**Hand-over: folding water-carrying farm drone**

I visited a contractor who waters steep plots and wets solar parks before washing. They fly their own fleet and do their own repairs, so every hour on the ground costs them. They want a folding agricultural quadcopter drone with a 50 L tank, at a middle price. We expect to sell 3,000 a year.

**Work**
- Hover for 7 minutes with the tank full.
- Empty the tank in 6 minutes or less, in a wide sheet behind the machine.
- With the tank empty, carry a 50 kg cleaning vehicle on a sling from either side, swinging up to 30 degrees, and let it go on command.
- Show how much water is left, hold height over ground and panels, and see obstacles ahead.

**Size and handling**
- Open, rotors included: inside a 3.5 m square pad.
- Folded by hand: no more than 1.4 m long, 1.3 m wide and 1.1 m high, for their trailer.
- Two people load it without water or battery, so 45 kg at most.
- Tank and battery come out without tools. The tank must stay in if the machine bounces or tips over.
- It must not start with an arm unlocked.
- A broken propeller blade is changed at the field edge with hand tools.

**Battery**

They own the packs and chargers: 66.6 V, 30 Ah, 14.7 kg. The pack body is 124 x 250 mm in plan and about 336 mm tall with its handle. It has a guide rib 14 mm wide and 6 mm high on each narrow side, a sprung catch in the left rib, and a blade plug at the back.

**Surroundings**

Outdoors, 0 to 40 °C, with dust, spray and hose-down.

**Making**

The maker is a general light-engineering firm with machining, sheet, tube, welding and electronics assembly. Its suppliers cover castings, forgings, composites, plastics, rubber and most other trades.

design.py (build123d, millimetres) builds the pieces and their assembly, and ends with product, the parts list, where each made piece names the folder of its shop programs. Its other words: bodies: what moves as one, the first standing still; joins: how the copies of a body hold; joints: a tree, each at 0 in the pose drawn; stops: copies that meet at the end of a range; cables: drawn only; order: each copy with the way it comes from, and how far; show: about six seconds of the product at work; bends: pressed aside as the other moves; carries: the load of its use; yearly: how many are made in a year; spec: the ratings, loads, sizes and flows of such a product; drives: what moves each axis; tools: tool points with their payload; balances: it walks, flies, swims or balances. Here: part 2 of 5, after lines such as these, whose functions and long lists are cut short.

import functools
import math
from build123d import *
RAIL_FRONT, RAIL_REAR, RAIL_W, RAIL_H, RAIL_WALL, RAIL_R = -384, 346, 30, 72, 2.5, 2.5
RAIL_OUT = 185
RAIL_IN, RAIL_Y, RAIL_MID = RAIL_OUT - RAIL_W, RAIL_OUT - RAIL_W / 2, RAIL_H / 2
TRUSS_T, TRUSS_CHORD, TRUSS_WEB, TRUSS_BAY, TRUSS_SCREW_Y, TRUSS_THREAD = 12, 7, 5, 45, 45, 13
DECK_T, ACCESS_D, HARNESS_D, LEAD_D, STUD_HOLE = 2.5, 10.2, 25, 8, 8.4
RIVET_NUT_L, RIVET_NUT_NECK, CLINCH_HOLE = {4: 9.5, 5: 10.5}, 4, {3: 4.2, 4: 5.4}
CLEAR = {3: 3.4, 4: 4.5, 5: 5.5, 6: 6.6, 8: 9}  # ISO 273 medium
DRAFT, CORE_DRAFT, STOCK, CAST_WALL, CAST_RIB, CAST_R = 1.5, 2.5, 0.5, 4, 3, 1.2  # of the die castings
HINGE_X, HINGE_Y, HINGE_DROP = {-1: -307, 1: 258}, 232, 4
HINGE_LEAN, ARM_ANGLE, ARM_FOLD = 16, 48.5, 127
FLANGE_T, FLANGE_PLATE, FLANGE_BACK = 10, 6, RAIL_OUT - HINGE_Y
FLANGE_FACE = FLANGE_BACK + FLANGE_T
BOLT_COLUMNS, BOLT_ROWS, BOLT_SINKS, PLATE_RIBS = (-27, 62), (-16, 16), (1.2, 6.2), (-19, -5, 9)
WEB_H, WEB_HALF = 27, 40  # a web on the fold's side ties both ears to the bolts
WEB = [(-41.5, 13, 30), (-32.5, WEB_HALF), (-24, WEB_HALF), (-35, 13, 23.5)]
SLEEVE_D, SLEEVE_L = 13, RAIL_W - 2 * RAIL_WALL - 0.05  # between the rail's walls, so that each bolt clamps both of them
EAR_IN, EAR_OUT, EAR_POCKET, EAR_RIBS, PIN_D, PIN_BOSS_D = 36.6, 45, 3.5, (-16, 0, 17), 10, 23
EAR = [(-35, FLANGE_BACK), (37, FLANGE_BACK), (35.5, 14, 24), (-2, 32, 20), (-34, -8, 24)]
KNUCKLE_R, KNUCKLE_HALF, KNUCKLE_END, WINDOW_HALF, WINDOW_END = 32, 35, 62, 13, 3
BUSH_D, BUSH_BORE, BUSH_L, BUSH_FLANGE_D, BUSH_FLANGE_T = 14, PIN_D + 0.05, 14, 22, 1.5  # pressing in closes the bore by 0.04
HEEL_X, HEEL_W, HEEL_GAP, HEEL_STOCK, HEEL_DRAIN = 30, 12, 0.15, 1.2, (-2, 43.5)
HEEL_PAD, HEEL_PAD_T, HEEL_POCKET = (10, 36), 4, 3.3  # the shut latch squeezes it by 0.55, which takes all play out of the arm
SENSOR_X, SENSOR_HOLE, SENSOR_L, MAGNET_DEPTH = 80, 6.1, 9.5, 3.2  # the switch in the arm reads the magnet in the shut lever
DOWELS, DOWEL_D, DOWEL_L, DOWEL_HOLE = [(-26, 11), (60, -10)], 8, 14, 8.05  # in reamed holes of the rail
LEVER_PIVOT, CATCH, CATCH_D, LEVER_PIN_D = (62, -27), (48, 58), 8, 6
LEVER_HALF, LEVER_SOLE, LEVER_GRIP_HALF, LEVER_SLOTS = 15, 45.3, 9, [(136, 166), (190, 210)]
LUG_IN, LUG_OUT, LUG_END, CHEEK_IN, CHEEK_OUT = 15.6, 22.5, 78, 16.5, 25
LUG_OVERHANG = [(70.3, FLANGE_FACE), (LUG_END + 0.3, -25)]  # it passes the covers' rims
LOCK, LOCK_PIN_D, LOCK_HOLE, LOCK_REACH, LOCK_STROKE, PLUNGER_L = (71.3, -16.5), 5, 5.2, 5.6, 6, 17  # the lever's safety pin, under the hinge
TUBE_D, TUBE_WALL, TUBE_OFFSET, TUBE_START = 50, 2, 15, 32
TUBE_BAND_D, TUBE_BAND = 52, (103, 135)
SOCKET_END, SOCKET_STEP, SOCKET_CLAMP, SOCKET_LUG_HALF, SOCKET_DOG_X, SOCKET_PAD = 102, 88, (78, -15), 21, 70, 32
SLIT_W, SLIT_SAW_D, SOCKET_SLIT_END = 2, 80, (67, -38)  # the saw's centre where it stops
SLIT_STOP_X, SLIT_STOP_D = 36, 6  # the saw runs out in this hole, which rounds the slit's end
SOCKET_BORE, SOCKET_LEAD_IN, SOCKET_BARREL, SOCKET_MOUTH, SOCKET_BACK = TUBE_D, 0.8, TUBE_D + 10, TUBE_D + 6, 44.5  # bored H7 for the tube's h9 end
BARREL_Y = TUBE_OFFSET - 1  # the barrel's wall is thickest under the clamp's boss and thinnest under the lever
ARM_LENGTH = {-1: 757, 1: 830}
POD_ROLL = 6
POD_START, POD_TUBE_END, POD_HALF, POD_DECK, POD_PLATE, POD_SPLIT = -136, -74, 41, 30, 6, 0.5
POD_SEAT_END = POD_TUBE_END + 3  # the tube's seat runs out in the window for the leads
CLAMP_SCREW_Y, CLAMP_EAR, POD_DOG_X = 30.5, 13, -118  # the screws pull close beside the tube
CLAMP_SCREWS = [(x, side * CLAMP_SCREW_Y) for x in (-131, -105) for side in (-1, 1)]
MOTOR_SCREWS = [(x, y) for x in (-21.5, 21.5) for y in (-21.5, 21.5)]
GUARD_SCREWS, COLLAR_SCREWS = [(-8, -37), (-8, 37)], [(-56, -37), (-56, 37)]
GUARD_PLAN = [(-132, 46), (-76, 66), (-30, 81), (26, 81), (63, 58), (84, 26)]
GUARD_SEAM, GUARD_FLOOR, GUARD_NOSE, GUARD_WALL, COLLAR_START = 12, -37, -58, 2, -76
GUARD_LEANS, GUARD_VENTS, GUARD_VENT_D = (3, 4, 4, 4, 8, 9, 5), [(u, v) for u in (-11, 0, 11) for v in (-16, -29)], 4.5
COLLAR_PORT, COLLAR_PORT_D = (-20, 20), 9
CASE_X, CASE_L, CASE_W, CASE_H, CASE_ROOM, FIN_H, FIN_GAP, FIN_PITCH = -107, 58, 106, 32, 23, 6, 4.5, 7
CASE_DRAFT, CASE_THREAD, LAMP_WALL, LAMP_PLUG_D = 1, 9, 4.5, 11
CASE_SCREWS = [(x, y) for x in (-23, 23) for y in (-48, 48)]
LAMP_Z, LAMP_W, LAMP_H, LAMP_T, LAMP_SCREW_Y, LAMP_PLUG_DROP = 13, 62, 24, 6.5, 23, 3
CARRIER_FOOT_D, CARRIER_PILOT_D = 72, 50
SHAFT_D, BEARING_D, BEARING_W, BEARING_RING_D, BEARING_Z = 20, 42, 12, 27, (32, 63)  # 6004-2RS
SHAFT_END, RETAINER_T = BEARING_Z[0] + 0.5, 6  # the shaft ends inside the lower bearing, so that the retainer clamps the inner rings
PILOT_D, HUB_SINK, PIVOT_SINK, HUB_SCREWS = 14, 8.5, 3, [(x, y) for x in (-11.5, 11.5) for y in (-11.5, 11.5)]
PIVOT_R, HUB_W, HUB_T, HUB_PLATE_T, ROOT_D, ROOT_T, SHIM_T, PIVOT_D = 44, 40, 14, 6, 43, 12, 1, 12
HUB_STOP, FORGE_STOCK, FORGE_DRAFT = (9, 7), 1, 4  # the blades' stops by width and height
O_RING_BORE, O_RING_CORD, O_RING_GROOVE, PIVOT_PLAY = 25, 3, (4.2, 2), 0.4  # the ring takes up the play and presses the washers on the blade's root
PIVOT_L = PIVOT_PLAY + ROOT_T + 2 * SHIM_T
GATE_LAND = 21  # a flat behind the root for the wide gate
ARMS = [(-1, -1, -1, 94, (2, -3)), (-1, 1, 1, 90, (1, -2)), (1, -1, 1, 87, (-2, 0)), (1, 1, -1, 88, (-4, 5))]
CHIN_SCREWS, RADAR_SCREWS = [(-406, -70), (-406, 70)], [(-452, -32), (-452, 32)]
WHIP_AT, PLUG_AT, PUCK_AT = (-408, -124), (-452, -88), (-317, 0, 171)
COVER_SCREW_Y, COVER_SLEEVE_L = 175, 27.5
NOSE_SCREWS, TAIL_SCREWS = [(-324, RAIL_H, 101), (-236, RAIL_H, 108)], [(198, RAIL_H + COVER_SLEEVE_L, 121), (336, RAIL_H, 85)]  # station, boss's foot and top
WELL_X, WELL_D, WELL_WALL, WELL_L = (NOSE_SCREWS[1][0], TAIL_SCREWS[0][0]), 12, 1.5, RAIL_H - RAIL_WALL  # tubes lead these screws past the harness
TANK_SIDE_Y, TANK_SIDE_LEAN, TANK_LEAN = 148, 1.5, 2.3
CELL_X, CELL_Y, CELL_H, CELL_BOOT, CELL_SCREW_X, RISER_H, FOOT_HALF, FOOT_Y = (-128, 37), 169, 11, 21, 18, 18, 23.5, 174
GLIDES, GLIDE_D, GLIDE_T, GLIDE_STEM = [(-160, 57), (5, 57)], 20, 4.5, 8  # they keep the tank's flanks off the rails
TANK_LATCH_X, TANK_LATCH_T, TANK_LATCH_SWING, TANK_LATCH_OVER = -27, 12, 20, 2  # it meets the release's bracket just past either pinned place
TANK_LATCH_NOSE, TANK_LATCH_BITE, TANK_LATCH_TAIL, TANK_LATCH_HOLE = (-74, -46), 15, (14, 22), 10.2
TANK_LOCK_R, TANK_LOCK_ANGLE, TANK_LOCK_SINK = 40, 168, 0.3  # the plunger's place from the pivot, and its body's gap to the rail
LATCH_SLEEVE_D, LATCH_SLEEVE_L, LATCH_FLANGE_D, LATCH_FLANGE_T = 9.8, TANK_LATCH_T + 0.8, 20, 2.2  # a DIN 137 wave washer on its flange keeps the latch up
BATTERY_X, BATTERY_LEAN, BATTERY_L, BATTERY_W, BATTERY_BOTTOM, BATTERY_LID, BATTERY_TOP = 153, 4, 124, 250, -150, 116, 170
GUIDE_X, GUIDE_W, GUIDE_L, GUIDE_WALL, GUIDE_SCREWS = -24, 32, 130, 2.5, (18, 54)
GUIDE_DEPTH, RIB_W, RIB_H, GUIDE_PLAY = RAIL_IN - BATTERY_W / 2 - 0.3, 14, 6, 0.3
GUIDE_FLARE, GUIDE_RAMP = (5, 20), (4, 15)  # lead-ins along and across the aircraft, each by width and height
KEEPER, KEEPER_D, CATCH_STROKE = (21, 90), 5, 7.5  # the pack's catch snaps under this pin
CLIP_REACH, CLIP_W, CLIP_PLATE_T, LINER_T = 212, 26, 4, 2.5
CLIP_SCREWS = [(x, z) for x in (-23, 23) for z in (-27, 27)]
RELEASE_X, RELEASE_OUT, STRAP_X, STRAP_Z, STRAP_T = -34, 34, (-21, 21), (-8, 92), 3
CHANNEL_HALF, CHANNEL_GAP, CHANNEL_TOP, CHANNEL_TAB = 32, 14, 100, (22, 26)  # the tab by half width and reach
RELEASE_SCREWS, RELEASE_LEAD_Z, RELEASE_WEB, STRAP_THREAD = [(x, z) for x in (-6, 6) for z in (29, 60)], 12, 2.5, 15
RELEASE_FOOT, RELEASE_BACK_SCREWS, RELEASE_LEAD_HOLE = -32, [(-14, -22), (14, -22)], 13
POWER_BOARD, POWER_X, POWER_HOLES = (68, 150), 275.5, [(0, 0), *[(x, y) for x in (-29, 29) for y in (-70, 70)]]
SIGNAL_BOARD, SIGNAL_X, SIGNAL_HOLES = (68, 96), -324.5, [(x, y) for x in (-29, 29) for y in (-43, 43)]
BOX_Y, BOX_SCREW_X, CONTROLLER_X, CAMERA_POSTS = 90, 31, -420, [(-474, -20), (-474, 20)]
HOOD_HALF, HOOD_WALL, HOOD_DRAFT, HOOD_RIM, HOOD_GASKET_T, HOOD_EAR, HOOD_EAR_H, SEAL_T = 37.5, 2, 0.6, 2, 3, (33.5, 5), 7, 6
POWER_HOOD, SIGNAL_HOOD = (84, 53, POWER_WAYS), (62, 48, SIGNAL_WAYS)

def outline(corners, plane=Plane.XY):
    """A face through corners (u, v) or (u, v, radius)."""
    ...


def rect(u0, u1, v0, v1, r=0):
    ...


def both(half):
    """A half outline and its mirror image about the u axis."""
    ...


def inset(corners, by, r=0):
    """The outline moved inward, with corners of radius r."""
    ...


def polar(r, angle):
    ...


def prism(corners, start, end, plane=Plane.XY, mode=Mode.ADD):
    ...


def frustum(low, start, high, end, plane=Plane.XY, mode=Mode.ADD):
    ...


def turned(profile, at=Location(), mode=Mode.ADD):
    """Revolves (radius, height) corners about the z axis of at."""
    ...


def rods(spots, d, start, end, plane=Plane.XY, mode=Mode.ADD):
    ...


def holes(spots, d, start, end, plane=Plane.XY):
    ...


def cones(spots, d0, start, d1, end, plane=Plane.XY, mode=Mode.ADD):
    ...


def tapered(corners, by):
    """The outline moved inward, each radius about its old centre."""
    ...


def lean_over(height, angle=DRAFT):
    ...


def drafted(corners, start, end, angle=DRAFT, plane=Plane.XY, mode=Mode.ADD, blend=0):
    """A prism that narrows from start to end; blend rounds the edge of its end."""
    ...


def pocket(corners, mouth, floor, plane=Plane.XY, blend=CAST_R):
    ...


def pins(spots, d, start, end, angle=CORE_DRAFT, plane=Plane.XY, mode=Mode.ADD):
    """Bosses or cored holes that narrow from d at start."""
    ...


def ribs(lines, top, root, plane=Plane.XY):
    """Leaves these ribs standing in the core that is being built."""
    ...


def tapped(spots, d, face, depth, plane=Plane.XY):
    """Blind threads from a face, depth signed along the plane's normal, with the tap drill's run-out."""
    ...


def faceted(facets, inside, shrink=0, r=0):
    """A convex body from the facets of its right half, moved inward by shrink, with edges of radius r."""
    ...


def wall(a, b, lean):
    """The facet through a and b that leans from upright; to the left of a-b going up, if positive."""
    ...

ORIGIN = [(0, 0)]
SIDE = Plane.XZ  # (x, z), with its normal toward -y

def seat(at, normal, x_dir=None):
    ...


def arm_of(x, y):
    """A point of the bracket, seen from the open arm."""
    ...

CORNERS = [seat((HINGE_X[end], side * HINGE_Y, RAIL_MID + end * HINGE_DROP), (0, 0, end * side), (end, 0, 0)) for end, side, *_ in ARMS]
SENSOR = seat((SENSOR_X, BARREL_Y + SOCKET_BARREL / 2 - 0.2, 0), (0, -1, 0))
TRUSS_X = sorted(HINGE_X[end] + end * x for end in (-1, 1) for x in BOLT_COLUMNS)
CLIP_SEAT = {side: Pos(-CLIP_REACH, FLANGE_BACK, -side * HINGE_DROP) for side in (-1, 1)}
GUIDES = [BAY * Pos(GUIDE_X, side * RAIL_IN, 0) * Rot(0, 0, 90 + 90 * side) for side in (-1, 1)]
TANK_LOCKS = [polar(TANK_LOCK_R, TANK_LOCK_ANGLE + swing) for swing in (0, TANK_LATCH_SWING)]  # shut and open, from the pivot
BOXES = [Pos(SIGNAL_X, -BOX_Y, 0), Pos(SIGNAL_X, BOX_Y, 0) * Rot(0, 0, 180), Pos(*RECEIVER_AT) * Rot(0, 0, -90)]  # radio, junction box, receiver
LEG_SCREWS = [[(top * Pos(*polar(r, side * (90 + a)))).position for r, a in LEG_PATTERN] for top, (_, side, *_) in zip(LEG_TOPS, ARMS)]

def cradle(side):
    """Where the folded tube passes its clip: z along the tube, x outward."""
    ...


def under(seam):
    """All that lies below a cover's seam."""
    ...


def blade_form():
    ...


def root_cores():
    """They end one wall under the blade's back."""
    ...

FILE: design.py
@functools.cache
def make_propeller_blade_ccw():
    """One moulding: a solid, cambered aerofoil, whose full section keeps it stiff in torsion, on a ribbed root."""
    r, half = ROOT_D / 2, ROOT_T / 2
    with BuildPart() as part:
        add(blade_form())
        turned([(0, -half), (r - 0.1, -half), (r, 0), (r - 0.1, half), (0, half)])
        prism(both([(-GATE_LAND, 0.5), (0.06 - GATE_LAND, half), (-ROOT_D, half)]), -r, r, SIDE, Mode.SUBTRACT)
        holes(ORIGIN, PIVOT_D + 0.2, -half, half)
        add(root_cores(), mode=Mode.SUBTRACT)
    return part.part


def make_propeller_blade_cw():
    with BuildPart() as part:
        add(make_propeller_blade_ccw().mirror(Plane.XZ))
    return part.part


def hub_stops():
    return [rect(-HUB_STOP[0] / 2, HUB_STOP[0] / 2, way * HUB_W / 2, way * (HUB_W / 2 - HUB_STOP[0]), 4) for way in (-1, 1)]


def hub_plan():
    reach = PIVOT_R + HUB_W / 2
    return rect(-reach, reach, -HUB_W / 2, HUB_W / 2, HUB_W / 2 - 0.5)


def hub_forging():
    """Its grain runs from pivot to pivot."""
    middle, top = HUB_T / 2, HUB_T + FORGE_STOCK
    with BuildPart() as part:
        for face in (-FORGE_STOCK, top):
            drafted(tapered(hub_plan(), -1.5 * FORGE_STOCK), middle, face, FORGE_DRAFT, blend=2)
        drafted(rect(-7, 7, -HUB_W / 2 - 1.4, HUB_W / 2 + 1.4, 6), middle, top + HUB_STOP[1], FORGE_DRAFT, blend=2)
    return part.part


def make_hub_bar():
    """Two low lugs stop the folding blades; between the blades' roots it is open."""
    ring, (width, depth) = (O_RING_BORE + O_RING_CORD) / 2, O_RING_GROOVE
    with BuildPart() as part:
        prism(hub_plan(), 0, HUB_T)
        for stop in hub_stops():
            prism(stop, HUB_T, HUB_T + HUB_STOP[1])
        holes(HUB_SCREWS, CLEAR[6], 0, HUB_T)
        holes(HUB_SCREWS, 11, HUB_T - HUB_SINK, HUB_T)
        holes(ORIGIN, PILOT_D + 0.1, 0, HUB_T)
        holes([(-PIVOT_R, 0), (PIVOT_R, 0)], 8, 0, HUB_T)
        for x in (-PIVOT_R, PIVOT_R):
            turned(rect(ring - width / 2, ring + width / 2, HUB_T - depth, HUB_T), Pos(x, 0, 0), Mode.SUBTRACT)
    return part.part


def make_hub_plate():
    reach, half = PIVOT_R + 18, 17
    with BuildPart() as part:
        prism(both([(-reach, half, 16), (-24, half, 4), (-16, 13, 6), (16, 13, 6), (24, half, 4), (reach, half, 16)]), 0, HUB_PLATE_T - 2.5)
        prism(rect(-PIVOT_R - 10, PIVOT_R + 10, -9, 9, 9), 0, HUB_PLATE_T)
        holes([(-PIVOT_R, 0), (PIVOT_R, 0)], 8.4, 0, HUB_PLATE_T)
        holes([(-PIVOT_R, 0), (PIVOT_R, 0)], 14, HUB_PLATE_T - PIVOT_SINK, HUB_PLATE_T)
    return part.part


def sleeve_profile(d, bore, length, lead=0.4):
    return [(bore / 2, 0), (d / 2, 0), (d / 2, length - lead), (d / 2 - lead, length), (bore / 2, length)]


PIVOT_SLEEVE = sleeve_profile(PIVOT_D, 8.2, PIVOT_L)
CRUSH_SLEEVE, RETAINER = sleeve_profile(SLEEVE_D, CLEAR[6], SLEEVE_L), sleeve_profile(SHAFT_D + 6, 8.4, RETAINER_T)
COVER_SLEEVE = sleeve_profile(10, CLEAR[6], COVER_SLEEVE_L)
BEARING_SPACER = sleeve_profile(SHAFT_D + 5, SHAFT_D + 0.2, BEARING_Z[1] - BEARING_Z[0] - BEARING_W)  # between the inner rings


def make_turned(profile):
    with BuildPart() as part:
        turned(profile)
    return part.part


def make_pivot_sleeve():
    return make_turned(PIVOT_SLEEVE)


# ---------------------------------------------------------------- pod shells
@functools.cache
def guard_form(shrink=0):
    rim = [(x, y, GUARD_SEAM) for x, y in [(GUARD_PLAN[0][0], 0), *GUARD_PLAN, (GUARD_PLAN[-1][0], 0)]]
    sides = [wall(a, b, lean) for a, b, lean in zip(rim, rim[1:], GUARD_LEANS)]
    sides.append(wall(*[(x - 0.3, y, z) for x, y, z in rim[-2:]], 0.8))  # a land for the gate
    level = lambda z: ((0, 0, z), (0, 9, z), (9, 9, z))
    floor, nose = GUARD_FLOOR + shrink, GUARD_NOSE + shrink
    with BuildPart() as keel:
        prism(rect(-200, 200, -120, 120), floor, 60)
        frustum(rect(50 + shrink, 120, -21 + shrink, 21 - shrink, 4), nose, rect(40 + shrink, 130, -33 + shrink, 33 - shrink, 4), floor)
    with BuildPart() as part:
        add(faceted([*sides, level(GUARD_NOSE - 20), level(50)], (0, 0, 0), shrink, 10 - shrink))
        add(keel.part, mode=Mode.INTERSECT)
        cones(GUARD_SCREWS, 15 + 2 * shrink, GUARD_FLOOR - 1, 10 + 2 * shrink, POD_SPLIT - GUARD_WALL + shrink, mode=Mode.SUBTRACT)
    return part.part


GUARD_RIM = [(-190, 21.5), (COLLAR_START - 3, 21.5), (COLLAR_START - 1, GUARD_SEAM), (130, GUARD_SEAM)]


def guard_cheeks():
    """The two facets that carry the vents, with x level and the normal outward."""
    a, b = Vector(*GUARD_PLAN[3], GUARD_SEAM), Vector(*GUARD_PLAN[4], GUARD_SEAM)
    middle, heading = (a + b) / 2, math.degrees(math.atan2(b.X - a.X, a.Y - b.Y))
    return [Plane(Pos(middle.X, side * middle.Y, middle.Z) * Rot(0, 0, side * heading) * Rot(0, GUARD_LEANS[4], 0) * Plane.YZ.location) for side in (-1, 1)]


def guard_moulding():
    with BuildPart() as part:
        add(guard_form())
        add(guard_form(GUARD_WALL), mode=Mode.SUBTRACT)
        add(under(GUARD_RIM), mode=Mode.INTERSECT)
        mouth = [(44, 30), (42, -15), (20, GUARD_FLOOR + GUARD_WALL)]
        prism([*mouth, *[(-y, z) for y, z in reversed(mouth)]], POD_START, POD_START + 18, Plane.YZ, Mode.SUBTRACT)
        holes([*GUARD_SCREWS, (POD_DOG_X, 0)], CLEAR[4], GUARD_FLOOR, 2)
        for x in (-62, -50, -38, 14, 26):  # cooling air and drain
            prism(rect(x - 2.5, x + 2.5, -24, 24, 2.5), GUARD_FLOOR - 1, GUARD_FLOOR + 3, mode=Mode.SUBTRACT)
        holes([(64, 0)], 5, GUARD_NOSE - 1, GUARD_NOSE + 3)
    return part.part


def make_pod_guard():
    with BuildPart() as part:
        add(guard_moulding())
        for cheek in guard_cheeks():
            holes(GUARD_VENTS, GUARD_VENT_D, -GUARD_WALL - 1, 1, cheek)
    return part.part


@functools.cache
def collar_form(shrink=0):
    top = POD_DECK + GUARD_WALL - shrink
    plan = inset(both([(COLLAR_START, GUARD_PLAN[1][1]), *GUARD_PLAN[2:]]), shrink)
    crown = both([(COLLAR_START + 1.5, 59, 6), (-27, 74, 50), (21.5, 74, 60), (56, 52.5, 60), (74, 24, 60)])
    with BuildPart() as part:
        frustum(inset(plan, 0, 10 - shrink), GUARD_SEAM, inset(plan, 0.05, 10 - shrink), GUARD_SEAM + 2)
        frustum(inset(plan, 0.05, 10 - shrink), GUARD_SEAM + 2, [(x, y, c[2]) for (x, y, _), c in zip(inset(crown, 0.7 * shrink), crown)], top)
    return part.part


def collar_moulding():
    with BuildPart() as part:
        add(collar_form())
        add(collar_form(GUARD_WALL), mode=Mode.SUBTRACT)
        prism([(-44, 0), (44, 0), (43, POD_DECK), (-43, POD_DECK)], COLLAR_START - 1, COLLAR_START + 8, Plane.YZ, Mode.SUBTRACT)
        holes(ORIGIN, CARRIER_FOOT_D + 1, POD_DECK - 1, POD_DECK + 3)
        holes(COLLAR_SCREWS, CLEAR[4], POD_DECK - 1, POD_DECK + 3)
        holes([polar(54, a) for a in (*range(-120, 121, 30), 180)], 22, POD_DECK - 1, POD_DECK + 3)  # air and phase leads
    return part.part


def make_pod_collar():
    with BuildPart() as part:
        add(collar_moulding())
        holes([COLLAR_PORT], COLLAR_PORT_D, -GUARD_PLAN[2][1], GUARD_PLAN[2][1], SIDE)
    return part.part


@functools.cache
def lens_form(shrink=0):
    rim = rect(-LAMP_W / 2, LAMP_W / 2, -LAMP_H / 2, LAMP_H / 2)
    with BuildPart() as part:
        frustum(inset(rim, shrink, 4 - shrink), 0, inset(rim, shrink + 0.2, 3.8 - shrink), LAMP_T - shrink)
        fillet(part.edges().group_by(Axis.Z)[-1], 2 - shrink)
    return part.part


def make_lamp_lens():
    with BuildPart() as part:
        add(lens_form())
        add(lens_form(1.5), mode=Mode.SUBTRACT)
    return part.part


# ---------------------------------------------------------------- arm clips
CLIP_BORE = TUBE_D / 2 + LINER_T
CLIP_BACK = [(-95, 26.4), (-72, 25.6), (-52, 15, 20), (-26, -30.3, 38), (9, -31.6)]
CLIP_FRONT = [(9, 31), (-26, 33, 30), (-50, 48, 20), (-70, 86), (-95, 88)]
CLIP_PLATE = rect(-29, 29, -33, 33, 5)
OUTWARD = Plane((0, 0, 0), (1, 0, 0), (0, 1, 0))


@functools.cache
def make_arm_clip_left():
    tube, half = cradle(-1), CLIP_W / 2
    with BuildPart() as bays:
        for x0, x1 in ((-half + 3.6, -1.7), (1.7, half - 3.6)):
            prism([(x0, 3), (x1, 3), (x1 + 0.8, 92), (x0 - 0.8, 92)], -130, 60)
    with BuildPart() as front_pockets:
        prism([(-80, 35), (0, 32.5), (0, 55), (-80, 53.5)], -50, 50, tube)
        prism([(-80, 58), (-40, 56.8), (-40, 100), (-80, 100)], -50, 50, tube)
        add(bays.part, mode=Mode.INTERSECT)
    with BuildPart() as part:
        prism(CLIP_BACK + CLIP_FRONT, -50, 50, tube)
        prism([(-half, 0), (half, 0), (half - 0.9, 95), (-half + 0.9, 95)], -130, 60, mode=Mode.INTERSECT)
        prism(both([(30, CLIP_BORE + 0.6), (-CLIP_BORE, CLIP_BORE - 0.5, CLIP_BORE)]), -50, 50, tube, Mode.SUBTRACT)
        add(front_pockets.part, mode=Mode.SUBTRACT)
        frustum(CLIP_PLATE, 0, inset(CLIP_PLATE, 0.1, 5), CLIP_PLATE_T, OUTWARD)
        add(clip_back_pockets(), mode=Mode.SUBTRACT)
        cones(CLIP_SCREWS, CLEAR[4], 0, CLEAR[4] + 0.2, CLIP_PLATE_T, OUTWARD, Mode.SUBTRACT)
    return part.part


def clip_back_pockets():
    tube, half = cradle(-1), CLIP_W / 2
    with BuildPart() as bays:
        for x0, x1 in ((-half + 2.6, -1), (1, half - 2.6)):
            prism([(x0, -1), (x1, -1), (x1 - 0.9, 92), (x0 + 0.9, 92)], -130, 60)
    with BuildPart() as part:
        prism([(-85, 31.6), (-8, 29), (-8, -33), (-85, -34)], -50, 50, tube)
        holes(ORIGIN, 2 * CLIP_BORE + 7, -40, 40, tube)
        add(bays.part, mode=Mode.INTERSECT)
    return part.part


def make_arm_clip_right():
    with BuildPart() as part:
        add(make_arm_clip_left().mirror(Plane.XY))
    return part.part


def make_clip_liner():
    """A rubber profile whose two beads hold the folded tube."""
    r = TUBE_D / 2
    with BuildPart() as part:
        prism(both([(9, CLIP_BORE + 0.2), (-CLIP_BORE, CLIP_BORE - 0.5, CLIP_BORE)]), -8, 8)
        holes(ORIGIN, TUBE_D, -8, 8)
        prism(both([(0, r - 3), (10, r - 0.2)]), -8, 8, mode=Mode.SUBTRACT)
    return part.part


# ---------------------------------------------------------------- centre frame
def rail_holes():
    """Holes of the left rail: wall, diameter (or a rivet nut's thread), and places as (x, z) in its side walls or (x, y) in its top and bottom."""
    flat = lambda place: (place.position.X, place.position.Z)
    bolts, leads = [(x, RAIL_MID + z) for x in TRUSS_X for z in BOLT_ROWS], [flat(CORNERS[k]) for k in (0, 2)]
    dowels = [flat(CORNERS[k] * Rot(0, -HINGE_LEAN, 0) * Pos(x, 0, z)) for k in (0, 2) for x, z in DOWELS]
    clips = [flat(CORNERS[k] * CLIP_SEAT[-1] * Pos(x, 0, z)) for k in (0, 2) for x, z in CLIP_SCREWS]
    legs, covers = [(p.X, p.Y) for k in (0, 2) for p in LEG_SCREWS[k][:2]], [(x, -COVER_SCREW_Y) for x, *_ in NOSE_SCREWS + TAIL_SCREWS]
    return [("outer", CLEAR[6], bolts), ("outer", HARNESS_D, leads), ("outer", LEAD_D, [(RELEASE_X, RELEASE_LEAD_Z)]), ("outer", 4, clips),
            ("outer", 5, [(RELEASE_X + x, z) for x, z in RELEASE_SCREWS]), ("outer", DOWEL_HOLE, dowels),
            ("inner", CLEAR[6], bolts), ("inner", HARNESS_D, leads), ("inner", 4, [flat(GUIDES[0] * Pos(0, 0, z)) for z in GUIDE_SCREWS]), ("inner", GLIDE_STEM, GLIDES),
            ("top", ACCESS_D, legs), ("top", CLEAR[4], covers), ("top", LEAD_D, [(x, -CELL_Y) for x in CELL_X]),
            ("top", 4, [(x + way * CELL_SCREW_X, -CELL_Y) for x in CELL_X for way in (-1, 1)]), ("bottom", CLEAR[5], legs),
            ("bottom", 5, [(TANK_LATCH_X, -RAIL_Y)]), ("bottom", CLEAR[5], [(TANK_LATCH_X + x, y - RAIL_Y) for x, y in TANK_LOCKS]),
            ("bottom", ACCESS_D, [spot for spot in covers if spot[0] not in WELL_X]), ("bottom", WELL_D + 0.2, [spot for spot in covers if spot[0] in WELL_X])]

@functools.cache
def make_rail_left():
    walls = {"outer": (RAIL_OUT, -1, SIDE), "inner": (RAIL_IN, 1, SIDE), "top": (RAIL_H, -1, Plane.XY), "bottom": (0, 1, Plane.XY)}
    with BuildPart() as part:
        section = rect(-RAIL_OUT, -RAIL_IN, 0, RAIL_H, RAIL_R)
        prism(section, RAIL_FRONT, RAIL_REAR, Plane.YZ)
        prism(inset(section, RAIL_WALL), RAIL_FRONT, RAIL_REAR, Plane.YZ, Mode.SUBTRACT)
        for side, d, spots in rail_holes():
            face, inward, plane = walls[side]
            holes(spots, d + 2 * (d in RIVET_NUT_L), *sorted((face, face + inward * RAIL_WALL)), plane)
            if d in RIVET_NUT_L:
                (start, d0), (end, d1) = sorted(((face, d + 4), (face + inward, d + 2)))
                cones(spots, d0, start, d1, end, plane, Mode.SUBTRACT)
    return part.part


def make_rail_right():
    with BuildPart() as part:
        add(make_rail_left().mirror(Plane.XZ))
    return part.part


def truss_pins(way):
    """What one end's slide cores for the frame bolts."""
    with BuildPart() as part:
        pins([(y, 0) for y in BOLT_ROWS], 4.8, way * (RAIL_IN + STOCK), way * (RAIL_IN - TRUSS_THREAD - 2), 2, Plane.YZ)
    return part.part


@functools.cache
def truss_casting():
    """A Warren truss, lying flat: x across the aircraft, y up.."""
    high, face, end = RAIL_MID - TRUSS_CHORD + TRUSS_WEB / 2, TRUSS_T / 2, 3 * TRUSS_BAY
    with BuildPart() as half:
        drafted(rect(-RAIL_IN - STOCK, RAIL_IN + STOCK, -RAIL_MID, RAIL_MID, 1.5), 0, face, 2)
        pocket(inset(rect(-end, end, -high, high), TRUSS_WEB / 2 - 0.2, 3), face, face / 2, blend=0)
        for k in range(-3, 4):
            x, way = k * TRUSS_BAY, (-1) ** k
            pocket(inset([(max(x - TRUSS_BAY, -end), -way * high), (min(x + TRUSS_BAY, end), -way * high), (x, way * high)], TRUSS_WEB / 2, 3), face / 2, 0, blend=0)
        for way in (-1, 1):
            for y0, y1 in ((-31, -21), (-11, 11), (21, 31)):
                pocket(rect(way * (end + 2), way * (RAIL_IN - CAST_WALL), y0, y1, 3), face, CAST_WALL / 2)
    with BuildPart() as part:
        add([half.part, half.part.mirror(Plane.XY)])
        add([truss_pins(-1), truss_pins(1)], mode=Mode.SUBTRACT)
    return part.part


def make_cross_member():
    with BuildPart() as part:
        add(truss_casting())
        prism(rect(-RAIL_IN, RAIL_IN, -RAIL_H, RAIL_H), -TRUSS_T, TRUSS_T, mode=Mode.INTERSECT)
        for way in (-1, 1):
            tapped([(z, 0) for z in BOLT_ROWS], 6, way * RAIL_IN, -way * TRUSS_THREAD, Plane.YZ)
        holes([(-TRUSS_SCREW_Y, 0), (TRUSS_SCREW_Y, 0)], 4, -RAIL_MID - 1, TRUSS_CHORD + 1 - RAIL_MID, SIDE)
        holes([(-2 * TRUSS_SCREW_Y, 0), (2 * TRUSS_SCREW_Y, 0)], 4, RAIL_MID - TRUSS_CHORD - 1, RAIL_MID + 1, SIDE)
    return part.part


def make_crush_sleeve():
    return make_turned(CRUSH_SLEEVE)


def make_cover_sleeve():
    return make_turned(COVER_SLEEVE)


def make_screw_well():
    return make_turned(rect(WELL_D / 2 - WELL_WALL, WELL_D / 2, 0, WELL_L))


DECK_SCREWS = [(x, side * 2 * TRUSS_SCREW_Y) for x in TRUSS_X for side in (-1, 1)]
BOX_SCREWS = [tuple((box * Pos(way * BOX_SCREW_X, 0)).position)[:2] for box in BOXES for way in (-1, 1)]
HOOD_SCREWS = [(x + way * HOOD_EAR[0], side * (hood[0] + HOOD_EAR[1])) for x, hood in ((SIGNAL_X, SIGNAL_HOOD), (POWER_X, POWER_HOOD)) for side in (-1, 1) for way in (-1, 1)]
BOARD_POSTS = [(SIGNAL_X + x, y) for x, y in SIGNAL_HOLES] + [(POWER_X + x, y) for x, y in POWER_HOLES]
DECK_NUTS = BOARD_POSTS + BOX_SCREWS + HOOD_SCREWS + CAMERA_POSTS
PUMP_LEADS, REAR_LEADS, RADAR_LEADS = [(-356.5, -120), (-356.5, -106)], [(298, -122), (298, 122)], [(-458, -7), (-458, 7)]
FRONT_LEADS = [*PUMP_LEADS, *RADAR_LEADS, WHIP_AT, PLUG_AT]
HARNESS_GROMMETS = [*[seat((corner.position.X, arm[1] * y, corner.position.Z), (0, facing * arm[1], 0)) for y, facing in ((RAIL_IN, -1), (RAIL_OUT, 1)) for corner, arm in zip(CORNERS, ARMS)],
                    *[Pos(*spot) for spot in REAR_LEADS]]
LEAD_GROMMETS = [*[seat((RELEASE_X, side * RAIL_OUT, RELEASE_LEAD_Z), (0, side, 0)) for side in (-1, 1)], *[Pos(*spot) for spot in FRONT_LEADS]]


def make_deck(end, half, cover_x):
    """The floor under the electronics, which also squares the frame.."""
    mine = lambda spots: [s for s in spots if s[0] * end > 0]
    with BuildPart() as part:
        prism(both(half), -DECK_T, 0)
        for spots, d in ((DECK_SCREWS + CHIN_SCREWS + RADAR_SCREWS, CLEAR[4]), ([(p.X, p.Y) for leg in LEG_SCREWS for p in leg], CLEAR[5]),
                         (DECK_NUTS, CLINCH_HOLE[3]), (FRONT_LEADS, LEAD_D), (REAR_LEADS, HARNESS_D)):
            holes(mine(spots), d, -DECK_T, 0)
        for side in (-1, 1):
            prism(rect(cover_x - 5, cover_x + 5, side * (COVER_SCREW_Y - 5), side * 200, 5), -DECK_T, 0, mode=Mode.SUBTRACT)
    return part.part


def make_front_deck():
    return make_deck(-1, [(-481, 80, 8), (-396, 156, 8), (RAIL_FRONT, 156, 3), (RAIL_FRONT, 182, 4), (TRUSS_X[1] + 6, 182, 4)], NOSE_SCREWS[0][0])


def make_rear_deck():
    return make_deck(1, [(TRUSS_X[2] - 6, 182, 4), (372, 182, 12), (416, 66, 12)], TAIL_SCREWS[1][0])


def make_tank_cradle():
    """Carries a rear load cell; its cheeks locate the tank's foot."""
    gap, top = FOOT_HALF + 0.8, RISER_H + CELL_H + 14
    right = [(gap + 5, 0, 1), (gap + 5, top, 1), (gap + 2, top), (gap, top - 3), (gap, RISER_H)]
    with BuildPart() as part:
        prism([*right, *[(-c[0], *c[1:]) for c in reversed(right)]], -15, 15, SIDE)
        prism(rect(-12, 12, 3, RISER_H - 3, 2), -15, 15, SIDE, Mode.SUBTRACT)
        holes([(-CELL_SCREW_X, 0), (CELL_SCREW_X, 0)], CLEAR[4], 0, RISER_H)
        holes(ORIGIN, LEAD_D, 0, RISER_H)
    return part.part


def tank_latch_blank():
    """Shut, about its pivot, with y inboard. Two flats on its back are its stops.."""
    def back(x, swing):
        """A corner that lies in the rail's outer face when the latch is swung so far."""
        return *tuple(Vector(x, -RAIL_W / 2).rotate(Axis.Z, -swing))[:2], 3

    (front, rear), tip, waist = TANK_LATCH_NOSE, RAIL_Y - TANK_SIDE_Y + TANK_LATCH_BITE, RAIL_W / 2 - 2
    shut_stop = [back(x, -TANK_LATCH_OVER) for x in TANK_LATCH_TAIL]
    open_stop = [back(-x, TANK_LATCH_SWING + TANK_LATCH_OVER) for x in (TANK_LOCK_R + 8, TANK_LATCH_TAIL[0])]
    with BuildPart() as part:
        prism([*open_stop, *shut_stop, (TANK_LATCH_TAIL[0], waist, 8), (rear + tip - waist, waist, 10), (rear, tip, 6), (front, tip, 4), (front, waist + 8, 8)], -TANK_LATCH_T / 2, TANK_LATCH_T / 2)
    return part.part


def make_tank_latch():
    with BuildPart() as part:
        add(tank_latch_blank())
        holes(ORIGIN, TANK_LATCH_HOLE, -TANK_LATCH_T / 2, TANK_LATCH_T / 2)
        holes(TANK_LOCKS[:1], 8, -TANK_LATCH_T / 2, TANK_LATCH_T / 2)
    return part.part


def latch_sleeve_profile():
    bore, r, rim, top = CLEAR[5] / 2, LATCH_SLEEVE_D / 2, LATCH_FLANGE_D / 2, LATCH_SLEEVE_L + LATCH_FLANGE_T
    return [(bore, 0), (r - 0.4, 0), (r, 0.4), (r, LATCH_SLEEVE_L), (rim, LATCH_SLEEVE_L), (rim, top), (bore, top)]


def make_tank_latch_sleeve():
    return make_turned(latch_sleeve_profile())


def guide_blank():
    """A channel whose back lies on the rail; the battery's rib runs between its lips."""
    half, lip, inside = GUIDE_W / 2, RIB_W / 2 + GUIDE_PLAY, GUIDE_DEPTH - GUIDE_WALL
    right = [(half, 0, 1), (half, GUIDE_DEPTH, 1), (lip, GUIDE_DEPTH, 1), (lip, inside, 1), (half - GUIDE_WALL, inside, 1), (half - GUIDE_WALL, GUIDE_WALL, 1)]
    with BuildPart() as part:
        prism([*right, *[(-x, y, r) for x, y, r in reversed(right)]], BATTERY_LID - GUIDE_L, BATTERY_LID)
    return part.part


def make_battery_guide():
    """Its mouth is flared both ways."""
    lip, top, (flare, flare_h), (ramp, ramp_h) = RIB_W / 2 + GUIDE_PLAY, BATTERY_LID, GUIDE_FLARE, GUIDE_RAMP
    with BuildPart() as part:
        add(guide_blank())
        prism([(-lip, top - flare_h), (lip, top - flare_h), (lip + flare, top), (-lip - flare, top)], -GUIDE_DEPTH, -GUIDE_DEPTH / 2, SIDE, Mode.SUBTRACT)
        prism([(GUIDE_DEPTH, top - ramp_h), (GUIDE_DEPTH, top), (GUIDE_DEPTH - ramp, top)], -GUIDE_W, GUIDE_W, Plane.YZ, Mode.SUBTRACT)
        holes([(0, z) for z in GUIDE_SCREWS], CLEAR[4], -GUIDE_WALL, 0, SIDE)
        holes([KEEPER], KEEPER_D - 0.02, -GUIDE_W, GUIDE_W, Plane.YZ)
    return part.part


def make_release_bracket():
    """An open, lipped channel of sheet. Its web lies on the rail's side and its tab on the rail's top; outward is -y."""
    t, half, out, (tab_half, tab) = RELEASE_WEB, CHANNEL_HALF, -RELEASE_OUT, CHANNEL_TAB
    right = [(half, 0, 2 * t), (half, out, 2 * t), (CHANNEL_GAP, out), (CHANNEL_GAP, out + t), (half - t, out + t, t), (half - t, -t, t)]
    with BuildPart() as part:
        prism([*right, *[(-c[0], *c[1:]) for c in reversed(right)]], RELEASE_FOOT, RAIL_H - t)
        prism([(0, RAIL_H - t), (0, RAIL_H, t), (tab, RAIL_H), (tab, RAIL_H + t), (-t, RAIL_H + t, 2 * t), (-t, RAIL_H - t)], -tab_half, tab_half, Plane.YZ)
        for way in (-1, 1):
            prism(rect(way * CHANNEL_GAP, way * (half - 2 * t), RAIL_H - t, CHANNEL_TOP), RELEASE_OUT - t, RELEASE_OUT, SIDE)
        holes(RELEASE_SCREWS + RELEASE_BACK_SCREWS, CLEAR[5], 0, t, SIDE)
        holes([(0, RELEASE_LEAD_Z)], RELEASE_LEAD_HOLE, 0, t, SIDE)
        holes([(x, z) for x in STRAP_X for z in STRAP_Z], CLEAR[6], RELEASE_OUT - t, RELEASE_OUT, SIDE)
    return part.part


def make_release_strap():
    with BuildPart() as part:
        prism(rect(-9, 9, STRAP_Z[0] - 12, STRAP_Z[1] + 11, 2), 0, STRAP_T)
        holes([(0, z) for z in STRAP_Z], CLEAR[6], 0, STRAP_T)
    return part.part


# ---------------------------------------------------------------- arm hinge
def on_rail(x, z, r=0):
    """A point measured along the rail and from its middle, in the leaning bracket's flange."""
    c, s = polar(1, HINGE_LEAN)
    return x * c + (z + HINGE_DROP) * s, (z + HINGE_DROP) * c - x * s, r


BRACKET_BOLTS = [on_rail(x, z)[:2] for x in BOLT_COLUMNS for z in BOLT_ROWS]


def heel_outline(room=0):
    """The heel pad, or with room to bulge its pocket."""
    x, z = (size / 2 + room for size in HEEL_PAD)
    return rect(HEEL_X - x, HEEL_X + x, -z, z, x - 0.5)


def make_heel_pad():
    with BuildPart() as part:  # 90 Shore A
        prism(heel_outline(), 0, HEEL_PAD_T)
    return part.part


@functools.cache
def ear_pockets():
    """Between the rim, the ribs and the pin's boss of the upper ear."""
    rim, floor = [(x, max(y, FLANGE_BACK + STOCK), *(r or [6])) for x, y, *r in EAR], EAR_OUT - EAR_POCKET
    with BuildPart() as part:
        drafted(tapered(rim, 3.5), EAR_OUT, floor, 2 * CORE_DRAFT, blend=CAST_R)
        ribs([((x, FLANGE_BACK), (x, KNUCKLE_R)) for x in EAR_RIBS], EAR_OUT, floor)
        pins(ORIGIN, PIN_BOSS_D, EAR_OUT, floor, -2 * CORE_DRAFT, mode=Mode.SUBTRACT)
    return part.part


def bracket_cores():
    """What is cored from the back: hollows under the latch's pad, and the holes.."""
    back, face = STOCK - FLANGE_BACK, -FLANGE_FACE
    hollow = [(40, -20.5, 3), (68.5, -20.5, 3), (71.5, -5.5, 1.9), (66.8, -5.5, 1.9), (66.2, -16.5, 4), (53, -16.5, 4), (53, -3, 3), (57, -1, 3), (57, 10.5, 4), (70.5, 10.5, 3), (68.5, 20.5, 3), (40, 20.5, 3)]
    with BuildPart() as part:
        drafted(hollow, back, face + CAST_WALL + 1, CORE_DRAFT, SIDE, blend=CAST_R)
        for way in (-1, 1):
            drafted(rect(25, 31, way * 23, way * 38, 2.5), back, back - 3, 2 * CORE_DRAFT, SIDE, blend=CAST_R)
        pins(DOWELS, DOWEL_D - STOCK, back, face, plane=SIDE)
        pins(BRACKET_BOLTS, CLEAR[6] - STOCK, back, face, plane=SIDE)
    return part.part


@functools.cache
def bracket_casting():
    """Drawn outward from its back; two slides form the ears' ribbed faces, a third the lugs' overhang."""
    back, plate, face = STOCK - FLANGE_BACK, -FLANGE_BACK - FLANGE_PLATE, -FLANGE_FACE
    (x, y), rim = LEVER_PIVOT, LUG_END - LOCK[0]
    lug = [(x - 8.4, FLANGE_FACE), *LUG_OVERHANG, (LUG_END, LOCK[1] + rim, rim), (x + 5, LOCK[1] + rim, rim), (x - 8, y + 4, 8)]
    with BuildPart() as ear:
        prism(EAR, 0, EAR_OUT)
        prism([(FLANGE_BACK, EAR_IN - 1.7), (KNUCKLE_R, EAR_IN - 0.2), (KNUCKLE_R, EAR_OUT), (FLANGE_BACK, EAR_OUT)], -50, 50, Plane.YZ, Mode.INTERSECT)
        add(ear_pockets(), mode=Mode.SUBTRACT)
    with BuildPart() as fork:
        prism(lug, 0, EAR_OUT)
        prism([(FLANGE_FACE, LUG_IN - 1.1), (0, LUG_IN), (0, LUG_OUT - 0.3), (FLANGE_FACE, LUG_OUT + 0.4)], 0, 90, Plane.YZ, Mode.INTERSECT)
    with BuildPart() as part:
        drafted([on_rail(*c) for c in both([(-45, RAIL_MID - 1, 4), (38, RAIL_MID - 1), (70, 23, 4)])], back, plate, CORE_DRAFT, SIDE)
        drafted(tapered(rect(EAR[0][0], EAR[1][0], -EAR_OUT, EAR_OUT), -0.2), back, plate, DRAFT, SIDE)
        drafted(both([(20, WEB_HALF), (36.5, WEB_HALF), (36.5, LUG_OUT + 1.5, 6), (71, LUG_OUT + 1.5, 1), (74.5, 8, 6)]), back, face, DRAFT, SIDE)
        drafted(both(WEB), back, -FLANGE_BACK - WEB_H, DRAFT, SIDE)
        pins(BRACKET_BOLTS[:3], 15, back, face, plane=SIDE)
        add([ear.part, fork.part, ear.part.mirror(Plane.XY), fork.part.mirror(Plane.XY)])
        pocket(rect(-16, 16, -15, 15, 6), plate, back, SIDE, blend=0)
        pocket(heel_outline(1.2), face, face + HEEL_POCKET, SIDE, blend=0.8)
        for way in (-1, 1):  # ribs lead each ear's pull to the bolts
            for x in PLATE_RIBS:
                drafted(rect(x - 2, x + 2, way * 20, way * EAR_IN, 1.5), plate, face + STOCK, 2 * CORE_DRAFT, SIDE)
        add(bracket_cores(), mode=Mode.SUBTRACT)
    return part.part


@functools.cache
def make_hinge_bracket_left():
    back, face = -FLANGE_BACK, -FLANGE_FACE
    with BuildPart() as part:
        add(bracket_casting())
        split(bisect_by=SIDE.offset(back), keep=Keep.BOTTOM)
        prism(rect(-40, 40, -EAR_IN, EAR_IN), -KNUCKLE_R, BUSH_FLANGE_D / 2 + 2, SIDE, Mode.SUBTRACT)
        prism(rect(50, 90, -LUG_IN, LUG_IN), 0, face, SIDE, Mode.SUBTRACT)
        holes(DOWELS, DOWEL_D - 0.02, face, back, SIDE)
        holes(BRACKET_BOLTS, CLEAR[6], face, back, SIDE)
        for column, sink in zip((BRACKET_BOLTS[:2], BRACKET_BOLTS[2:]), BOLT_SINKS):
            holes(column, 11, face, face + sink, SIDE)
        holes(ORIGIN, PIN_D, -EAR_OUT, EAR_OUT)
        holes([LEVER_PIVOT], LEVER_PIN_D - 0.02, -EAR_IN, EAR_IN)
        holes([LOCK], 8, -EAR_IN, EAR_IN)  # the plunger goes into whichever lug is lower
    return part.part


def make_hinge_bracket_right():
    with BuildPart() as part:
        add(make_hinge_bracket_left().mirror(Plane.XY))
    return part.part


@functools.cache
def socket_cores():
    """What the die's three slides form: the tube's bore, the leads' chamber with its window, and the gap for the lever."""
    far, bulkhead, inner = 70, TUBE_START - CAST_WALL, KNUCKLE_R - CAST_WALL
    half = lambda x: WINDOW_HALF + lean_over(bulkhead - x)
    chamber = [(-far, -inner - 2, 40), (8, -inner, 38), (bulkhead, 13.5 - inner, 37.5)]
    with BuildPart() as bore:
        pins([(TUBE_OFFSET, 0)], TUBE_D - 3.5, TUBE_START + STOCK, SOCKET_END + far, -1.2, Plane.YZ)
    with BuildPart() as leads:
        add(Solid.make_loft([outline(rect(y0, y1, -half(x), half(x), 3), Plane.YZ.offset(x)).outer_wire() for x, y0, y1 in chamber], ruled=True))
        drafted(rect(-5, 35, 1 - WINDOW_HALF, WINDOW_HALF - 1, 9), bulkhead, TUBE_START + STOCK, 2 * CORE_DRAFT, Plane.YZ)
        prism(both([(-far, WINDOW_HALF + 2), (WINDOW_END, WINDOW_HALF, 6)]), inner - 6, 45, SIDE)
    with BuildPart() as gap:
        prism(both([(SOCKET_BACK - 2, CHEEK_IN), (SOCKET_BACK + far, CHEEK_IN + lean_over(far, CORE_DRAFT))]), 30, KNUCKLE_END - 2, Plane.YZ)
    return bore.part, leads.part, gap.part


def heel_face(stock=0, width=HEEL_W):
    return [arm_of(HEEL_X + way * width / 2, FLANGE_FACE + HEEL_GAP - stock) for way in (1, -1)]


@functools.cache
def socket_casting():
    """A closed, round knuckle that runs out into the tube's barrel; it is ribbed from above and below, and parted in the middle."""
    (cx, cy), (boss_x, boss_y), top, floor = CATCH, SOCKET_CLAMP, KNUCKLE_HALF - STOCK, WINDOW_HALF + 5
    round_side = [(-KNUCKLE_R, 12, KNUCKLE_R - 8), (-KNUCKLE_R, -KNUCKLE_R, KNUCKLE_R), (13, -KNUCKLE_R, KNUCKLE_R), (36, -13, 20), (KNUCKLE_END, -4, 7), (KNUCKLE_END, SOCKET_BACK, 7)]
    with BuildPart() as hollows:
        drafted(tapered([*round_side, (8, SOCKET_BACK, 9), *[(*spot, 7) for spot in heel_face()]], CAST_WALL), top, floor, CORE_DRAFT, blend=CAST_R)
        pins([HEEL_DRAIN], 6.6, top, 0, 2)
        ribs([((0, 0), polar(75, angle)) for angle in (-25, 14, 48, 115, 185, 260)], top, floor)
        pins(ORIGIN, PIN_BOSS_D, top, floor, -CORE_DRAFT, mode=Mode.SUBTRACT)
    with BuildPart() as gussets:
        for x in (cx - 6, cx + 6):
            drafted(rect(x - 1.7, x + 1.7, SOCKET_BACK - 3, cy - 3), CHEEK_OUT, top)
        prism([(SOCKET_BACK - 3, CHEEK_OUT), (cy - 4, CHEEK_OUT), (SOCKET_BACK - 3, top)], 0, KNUCKLE_END, Plane.YZ, Mode.INTERSECT)
    with BuildPart() as cheek:
        drafted([(cx + 9.5, SOCKET_BACK - 3.5), (cx + 8.5, cy + 8, 8), (cx - 4, cy + 8, 6), (36, SOCKET_BACK - 3.5)], CHEEK_IN, CHEEK_OUT, 2)
        add(gussets.part)
    with BuildPart() as half:
        drafted([*round_side, (8, SOCKET_BACK, 9), *heel_face(HEEL_STOCK, HEEL_W + 1)], 0, top)
        add(hollows.part, mode=Mode.SUBTRACT)
        pins(ORIGIN, PIN_BOSS_D, top, KNUCKLE_HALF + STOCK)
        add(cheek.part)
        add(socket_cores()[2], mode=Mode.SUBTRACT)
        pins([SOCKET_CLAMP], 12.6, 0, SOCKET_LUG_HALF, DRAFT)
        drafted(rect(boss_x - 6, boss_x + 6, boss_y, 4), 0, SOCKET_LUG_HALF)
        drafted(rect(KNUCKLE_END - 3, SOCKET_STEP - 1, TUBE_OFFSET - 7, TUBE_OFFSET + 7, 1.5), 0, SOCKET_PAD)
        pins(ORIGIN, BUSH_D - STOCK, KNUCKLE_HALF + STOCK, WINDOW_HALF, 2, mode=Mode.SUBTRACT)
        pins([SOCKET_CLAMP], CLEAR[5] - 0.3, SOCKET_LUG_HALF, 0, DRAFT, mode=Mode.SUBTRACT)
    with BuildPart() as part:
        add([half.part, half.part.mirror(Plane.XY)])
        r, nose = SOCKET_BARREL / 2, SOCKET_MOUTH / 2
        turned([(0, TUBE_START - CAST_WALL - 1), (r, TUBE_START - CAST_WALL + 0.3), (r, SOCKET_STEP - 0.2), (0, SOCKET_STEP + 2)], seat((0, BARREL_Y, 0), (1, 0, 0), (0, 1, 0)))
        turned([(0, SOCKET_STEP - 1), (nose, SOCKET_STEP - 1), (nose, SOCKET_END + 0.3), (0, SOCKET_END + 1.3)], seat((0, TUBE_OFFSET, 0), (1, 0, 0), (0, 1, 0)))
        add(list(socket_cores()[:2]), mode=Mode.SUBTRACT)
    return part.part


def arm_socket_unslit():
    axis = [(TUBE_OFFSET, 0)]
    with BuildPart() as part:
        add(socket_casting())
        prism(rect(-50, SOCKET_END, -50, 80), -KNUCKLE_HALF, KNUCKLE_HALF, mode=Mode.INTERSECT)
        prism(heel_face(0, 50) + heel_face(5, 50)[::-1], -KNUCKLE_HALF, KNUCKLE_HALF, mode=Mode.SUBTRACT)
        holes(axis, SOCKET_BORE, TUBE_START, SOCKET_END, Plane.YZ)
        cones(axis, SOCKET_BORE, SOCKET_END - SOCKET_LEAD_IN, SOCKET_BORE + 2 * SOCKET_LEAD_IN, SOCKET_END, Plane.YZ, Mode.SUBTRACT)
        holes(ORIGIN, BUSH_D, -KNUCKLE_HALF, KNUCKLE_HALF)
        holes([CATCH], CATCH_D - 0.02, -KNUCKLE_HALF, KNUCKLE_HALF)
        holes([SOCKET_CLAMP], CLEAR[5], -SOCKET_LUG_HALF, SOCKET_LUG_HALF)
        holes([(SOCKET_DOG_X, TUBE_OFFSET)], 5, -SOCKET_PAD, SOCKET_PAD)
        holes(ORIGIN, SENSOR_HOLE, -1, SENSOR_L, Plane(SENSOR))
        holes([(SLIT_STOP_X, 0)], SLIT_STOP_D, 0, KNUCKLE_R, SIDE)
    return part.part


def make_arm_socket():
    """x along the tube, y toward the latch, z along the pin; it fits either way up."""
    (x, y), r = SOCKET_SLIT_END, SLIT_SAW_D / 2
    with BuildPart() as part:
        add(arm_socket_unslit())
        prism(rect(x - r, SOCKET_END + 2 * r, y - r, y + r, r), -SLIT_W / 2, SLIT_W / 2, mode=Mode.SUBTRACT)
    return part.part


def bush_profile():
    r = BUSH_D / 2 + 0.02
    return [(BUSH_BORE / 2, -BUSH_L), (r - 0.5, -BUSH_L), (r, 1 - BUSH_L), (r, 0), (BUSH_FLANGE_D / 2, 0), (BUSH_FLANGE_D / 2, BUSH_FLANGE_T), (BUSH_BORE / 2, BUSH_FLANGE_T)]


def make_hinge_bush():
    return make_turned(bush_profile())


def hook_plane():
    """From the lever's pivot toward the catch pin."""
    (px, py), (cx, cy) = arm_of(*LEVER_PIVOT), CATCH
    return Plane((px, py, 0), (cx - px, cy - py, 0), (0, 0, 1)), math.hypot(cx - px, cy - py)


def lever_slots():
    with BuildPart() as part:
        for x0, x1 in LEVER_SLOTS:
            drafted(rect(x0, x1, -4, 4, 3.5), -40, -110, -CORE_DRAFT, SIDE)
    return part.part


@functools.cache
def lever_casting():
    """An I section, parted in the middle."""
    (px, py), (hook, reach), web = arm_of(*LEVER_PIVOT), hook_plane(), CAST_WALL / 2
    back = py + LEVER_PIVOT[1] - FLANGE_FACE - 0.06  # open, it lies on the bracket's pad
    with BuildPart() as half:
        drafted([(px - 9, back, 9), (px - 9, py - 8, 8), (43, LEVER_SOLE), (92, LEVER_SOLE, 20), (112, 50, 30), (150, 48, 30), (180, 42, 30), (218, 42, 3), (218, 52, 5),
                 (182, 52, 30), (156, 61, 20), (104, 63, 40), (66, back, 30)], 0, LEVER_HALF)
        prism([(76, LEVER_HALF), (120, LEVER_GRIP_HALF, 30), (230, LEVER_GRIP_HALF), (230, 20), (76, 20)], -90, -30, SIDE, Mode.SUBTRACT)
        pocket(rect(reach - 3.7, reach + 3.7, -30, 3.7, 3.6), LEVER_HALF, 0, hook, blend=0)
        for hollow in ([(55.5, 50, 2), (94, 50, 6), (112, 53.5, 9), (132, 52.5, 2), (132, 58.5, 2), (103, 59.5, 9), (66, back - 3.5, 9), (58, back - 3.5, 2)],
                       [(41, 65.5, 2), (55, 65.5, 2), (55, back - 3.3, 2), (41, back - 3.3, 2)], [(22, 58.8, 1.7), (39.5, 50, 2), (41, 59.5, 2), (28.5, 61, 2)],
                       rect(25, 32, back - 7.5, back - 3, 2), [(169, 48.5, 2), (187, 45, 1.9), (187, 49, 1.9), (169, 53.3, 2)]):
            pocket(hollow, LEVER_HALF, web, blend=0.8)
        for spot, d in (((px, py), LEVER_PIN_D), (arm_of(*LOCK), LOCK_HOLE)):
            pins([spot], d - STOCK, LEVER_HALF, 0, 2, mode=Mode.SUBTRACT)
    with BuildPart() as part:
        add([half.part, half.part.mirror(Plane.XY)])
        add(lever_slots(), mode=Mode.SUBTRACT)
    return part.part


def make_latch_lever():
    """In the open arm's coordinates. The hook's straight face draws the catch pin in, and where the pin seats it stands square to the pull, so the arm's load doesn't open it."""
    (hook, reach), half_slot = hook_plane(), CATCH_D / 2 + 0.04
    with BuildPart() as part:
        add(lever_casting())
        with BuildSketch(hook):
            Rectangle(reach + half_slot, 30, align=(Align.MIN, Align.MAX))
            Circle(reach - half_slot, mode=Mode.SUBTRACT)
            with Locations((reach, 0)):
                Circle(half_slot)
        extrude(amount=LEVER_HALF, both=True, mode=Mode.SUBTRACT)
        prism([(reach + half_slot, -10.5), (reach + half_slot + 3, -15.5), (reach + half_slot, -15.5)], -LEVER_HALF, LEVER_HALF, hook, Mode.SUBTRACT)  # the lead-in
        holes([arm_of(*LOCK)], LOCK_HOLE, -LEVER_HALF, LEVER_HALF)
        holes([arm_of(*LEVER_PIVOT)], LEVER_PIN_D + 0.05, -LEVER_HALF, LEVER_HALF)
        holes([(SENSOR_X, 0)], SENSOR_HOLE, -LEVER_SOLE - MAGNET_DEPTH, -LEVER_SOLE, SIDE)
    return part.part


def make_arm_tube(end):
    """Roll-wrapped carbon tube, bought cut and drilled, with both ends ground to h9; x from the hinge pin."""
    tip = ARM_LENGTH[end] + POD_TUBE_END
    with BuildPart() as part:
        rods(ORIGIN, TUBE_D, TUBE_START, tip, Plane.YZ)
        rods(ORIGIN, TUBE_BAND_D, *TUBE_BAND, Plane.YZ)
        holes(ORIGIN, TUBE_D - 2 * TUBE_WALL, TUBE_START, tip, Plane.YZ)
        holes([(SENSOR_X, 0)], SENSOR_HOLE + 0.4, -TUBE_D, TUBE_D, SIDE)
        holes([(SOCKET_DOG_X, 0)], 5.2, 0, TUBE_D)
        for way in (-1, 1):
            holes([(ARM_LENGTH[end] + POD_DOG_X, 0)], 4.2, -TUBE_D, -20, Plane(Rot(way * POD_ROLL, 0, 0)))
        prism(rect(tip - 30, tip + 9, -19, 19, 5), 0, TUBE_D, mode=Mode.SUBTRACT)
    return part.part

# ---------------------------------------------------------------- pod and motor
@functools.cache
def pod_cores():
    """What is cored from the top face: hollows beside the tube, two windows for the leads, and the motor's pilot.."""
    plate, top, case_end, inside, floor = POD_DECK - POD_PLATE, POD_DECK + STOCK, CASE_X + CASE_L / 2, POD_HALF - CAST_RIB, 7
    with BuildPart() as hollows:
        drafted([(POD_START + CAST_WALL, 8, 3), (-105.5, 8, 3), (-105.5, 24, 3), (case_end, 24, 3), (case_end, inside, 3), (POD_START + CAST_WALL, inside, 3)], top, floor, CORE_DRAFT, blend=CAST_R)
        holes(ORIGIN, TUBE_D + 2 * CAST_WALL, POD_START, POD_TUBE_END, Plane.YZ)
        for x, y in CLAMP_SCREWS[1::2]:
            drafted(rect(x - 4.7, x + 4.7, y - 12, POD_HALF), floor - 1, 18.5, CORE_DRAFT, mode=Mode.SUBTRACT)
    with BuildPart() as part:
        drafted(rect(-102, case_end, -21, 21, 3.5), top, POD_SPLIT, CORE_DRAFT)
        holes(ORIGIN, TUBE_D - 2 * STOCK, POD_START, POD_TUBE_END, Plane.YZ)
        drafted(rect(-72, -42, -24, 24, 6), top, plate, CORE_DRAFT)
        pins(ORIGIN, CARRIER_PILOT_D - STOCK, top, plate)
        add([hollows.part, hollows.part.mirror(Plane.XZ)])
    return part.part


@functools.cache
def pod_casting():
    """An open tray, drawn downward from its top face; the tube's saddle is cored from below."""
    plate, top, case_end, inside = POD_DECK - POD_PLATE, POD_DECK + STOCK, CASE_X + CASE_L / 2, POD_HALF - CAST_WALL
    with BuildPart() as room:
        drafted(both([(POD_TUBE_END, inside, 6), (inside, inside, inside - 0.5)]), POD_SPLIT, plate, 2, blend=CAST_R)
        pins(GUARD_SCREWS + COLLAR_SCREWS, 9, POD_SPLIT, plate, -DRAFT, mode=Mode.SUBTRACT)
    with BuildPart() as part:
        drafted(both([(POD_START, POD_HALF), (POD_HALF, POD_HALF, POD_HALF - 0.5)]), top, POD_SPLIT, 1)
        drafted(rect(POD_START, case_end, -CASE_W / 2, CASE_W / 2, 5), top, plate, 1)
        add([room.part, pod_cores()], mode=Mode.SUBTRACT)
        holes(ORIGIN, TUBE_D - 2 * STOCK, POD_START, POD_SEAT_END, Plane.YZ)
        pins(CLAMP_SCREWS, 4, POD_SPLIT, POD_SPLIT + 13, 2, mode=Mode.SUBTRACT)
    return part.part


def make_pod_body():
    plate = POD_DECK - POD_PLATE
    with BuildPart() as part:
        add(pod_casting())
        split(bisect_by=Plane.XY.offset(POD_DECK), keep=Keep.BOTTOM)
        holes(ORIGIN, TUBE_D, POD_START, POD_SEAT_END, Plane.YZ)
        holes(ORIGIN, CARRIER_PILOT_D, plate, POD_DECK)
        holes(MOTOR_SCREWS, CLEAR[5], plate, POD_DECK)
        holes([(CASE_X + x, y) for x, y in CASE_SCREWS], CLEAR[4], plate, POD_DECK)
        tapped(CLAMP_SCREWS, 5, POD_SPLIT, 13)
        tapped(GUARD_SCREWS, 4, POD_SPLIT, 10)
        tapped(COLLAR_SCREWS, 4, POD_DECK, -10)
    return part.part


def make_pod_clamp():
    """The lower half of the tube clamp, cut from a profile.."""
    tip, under = CLAMP_SCREW_Y + 6, -POD_SPLIT - CLAMP_EAR
    right = [(tip, -POD_SPLIT), (tip, under, 1), (CLAMP_SCREW_Y - 4.7, under, 0.5), (22, -23, 20), (7, GUARD_FLOOR + GUARD_WALL, 3)]
    with BuildPart() as part:
        prism([*right, *[(-c[0], *c[1:]) for c in reversed(right)]], POD_START, POD_TUBE_END, Plane.YZ)
        holes(ORIGIN, TUBE_D, POD_START, POD_TUBE_END, Plane.YZ)
        holes(CLAMP_SCREWS, CLEAR[5], under, 0)
        holes([(POD_DOG_X, 0)], 4, GUARD_FLOOR, 0)
    return part.part


def case_rooms():
    with BuildPart() as part:
        drafted(rect(4 - CASE_L / 2, CASE_L / 2 - 2.5, -44, 44, 3.5), 0, CASE_ROOM, CORE_DRAFT, blend=0.8)
        pins(CASE_SCREWS, 3, 0, CASE_THREAD + 1, DRAFT)
        for way in (-1, 1):
            drafted(rect(-18.5, 18.5, way * (CASE_W / 2 - 7), way * (CASE_W / 2 - 2.5), 2), 0, 14, CORE_DRAFT, blend=0.8)
    return part.part
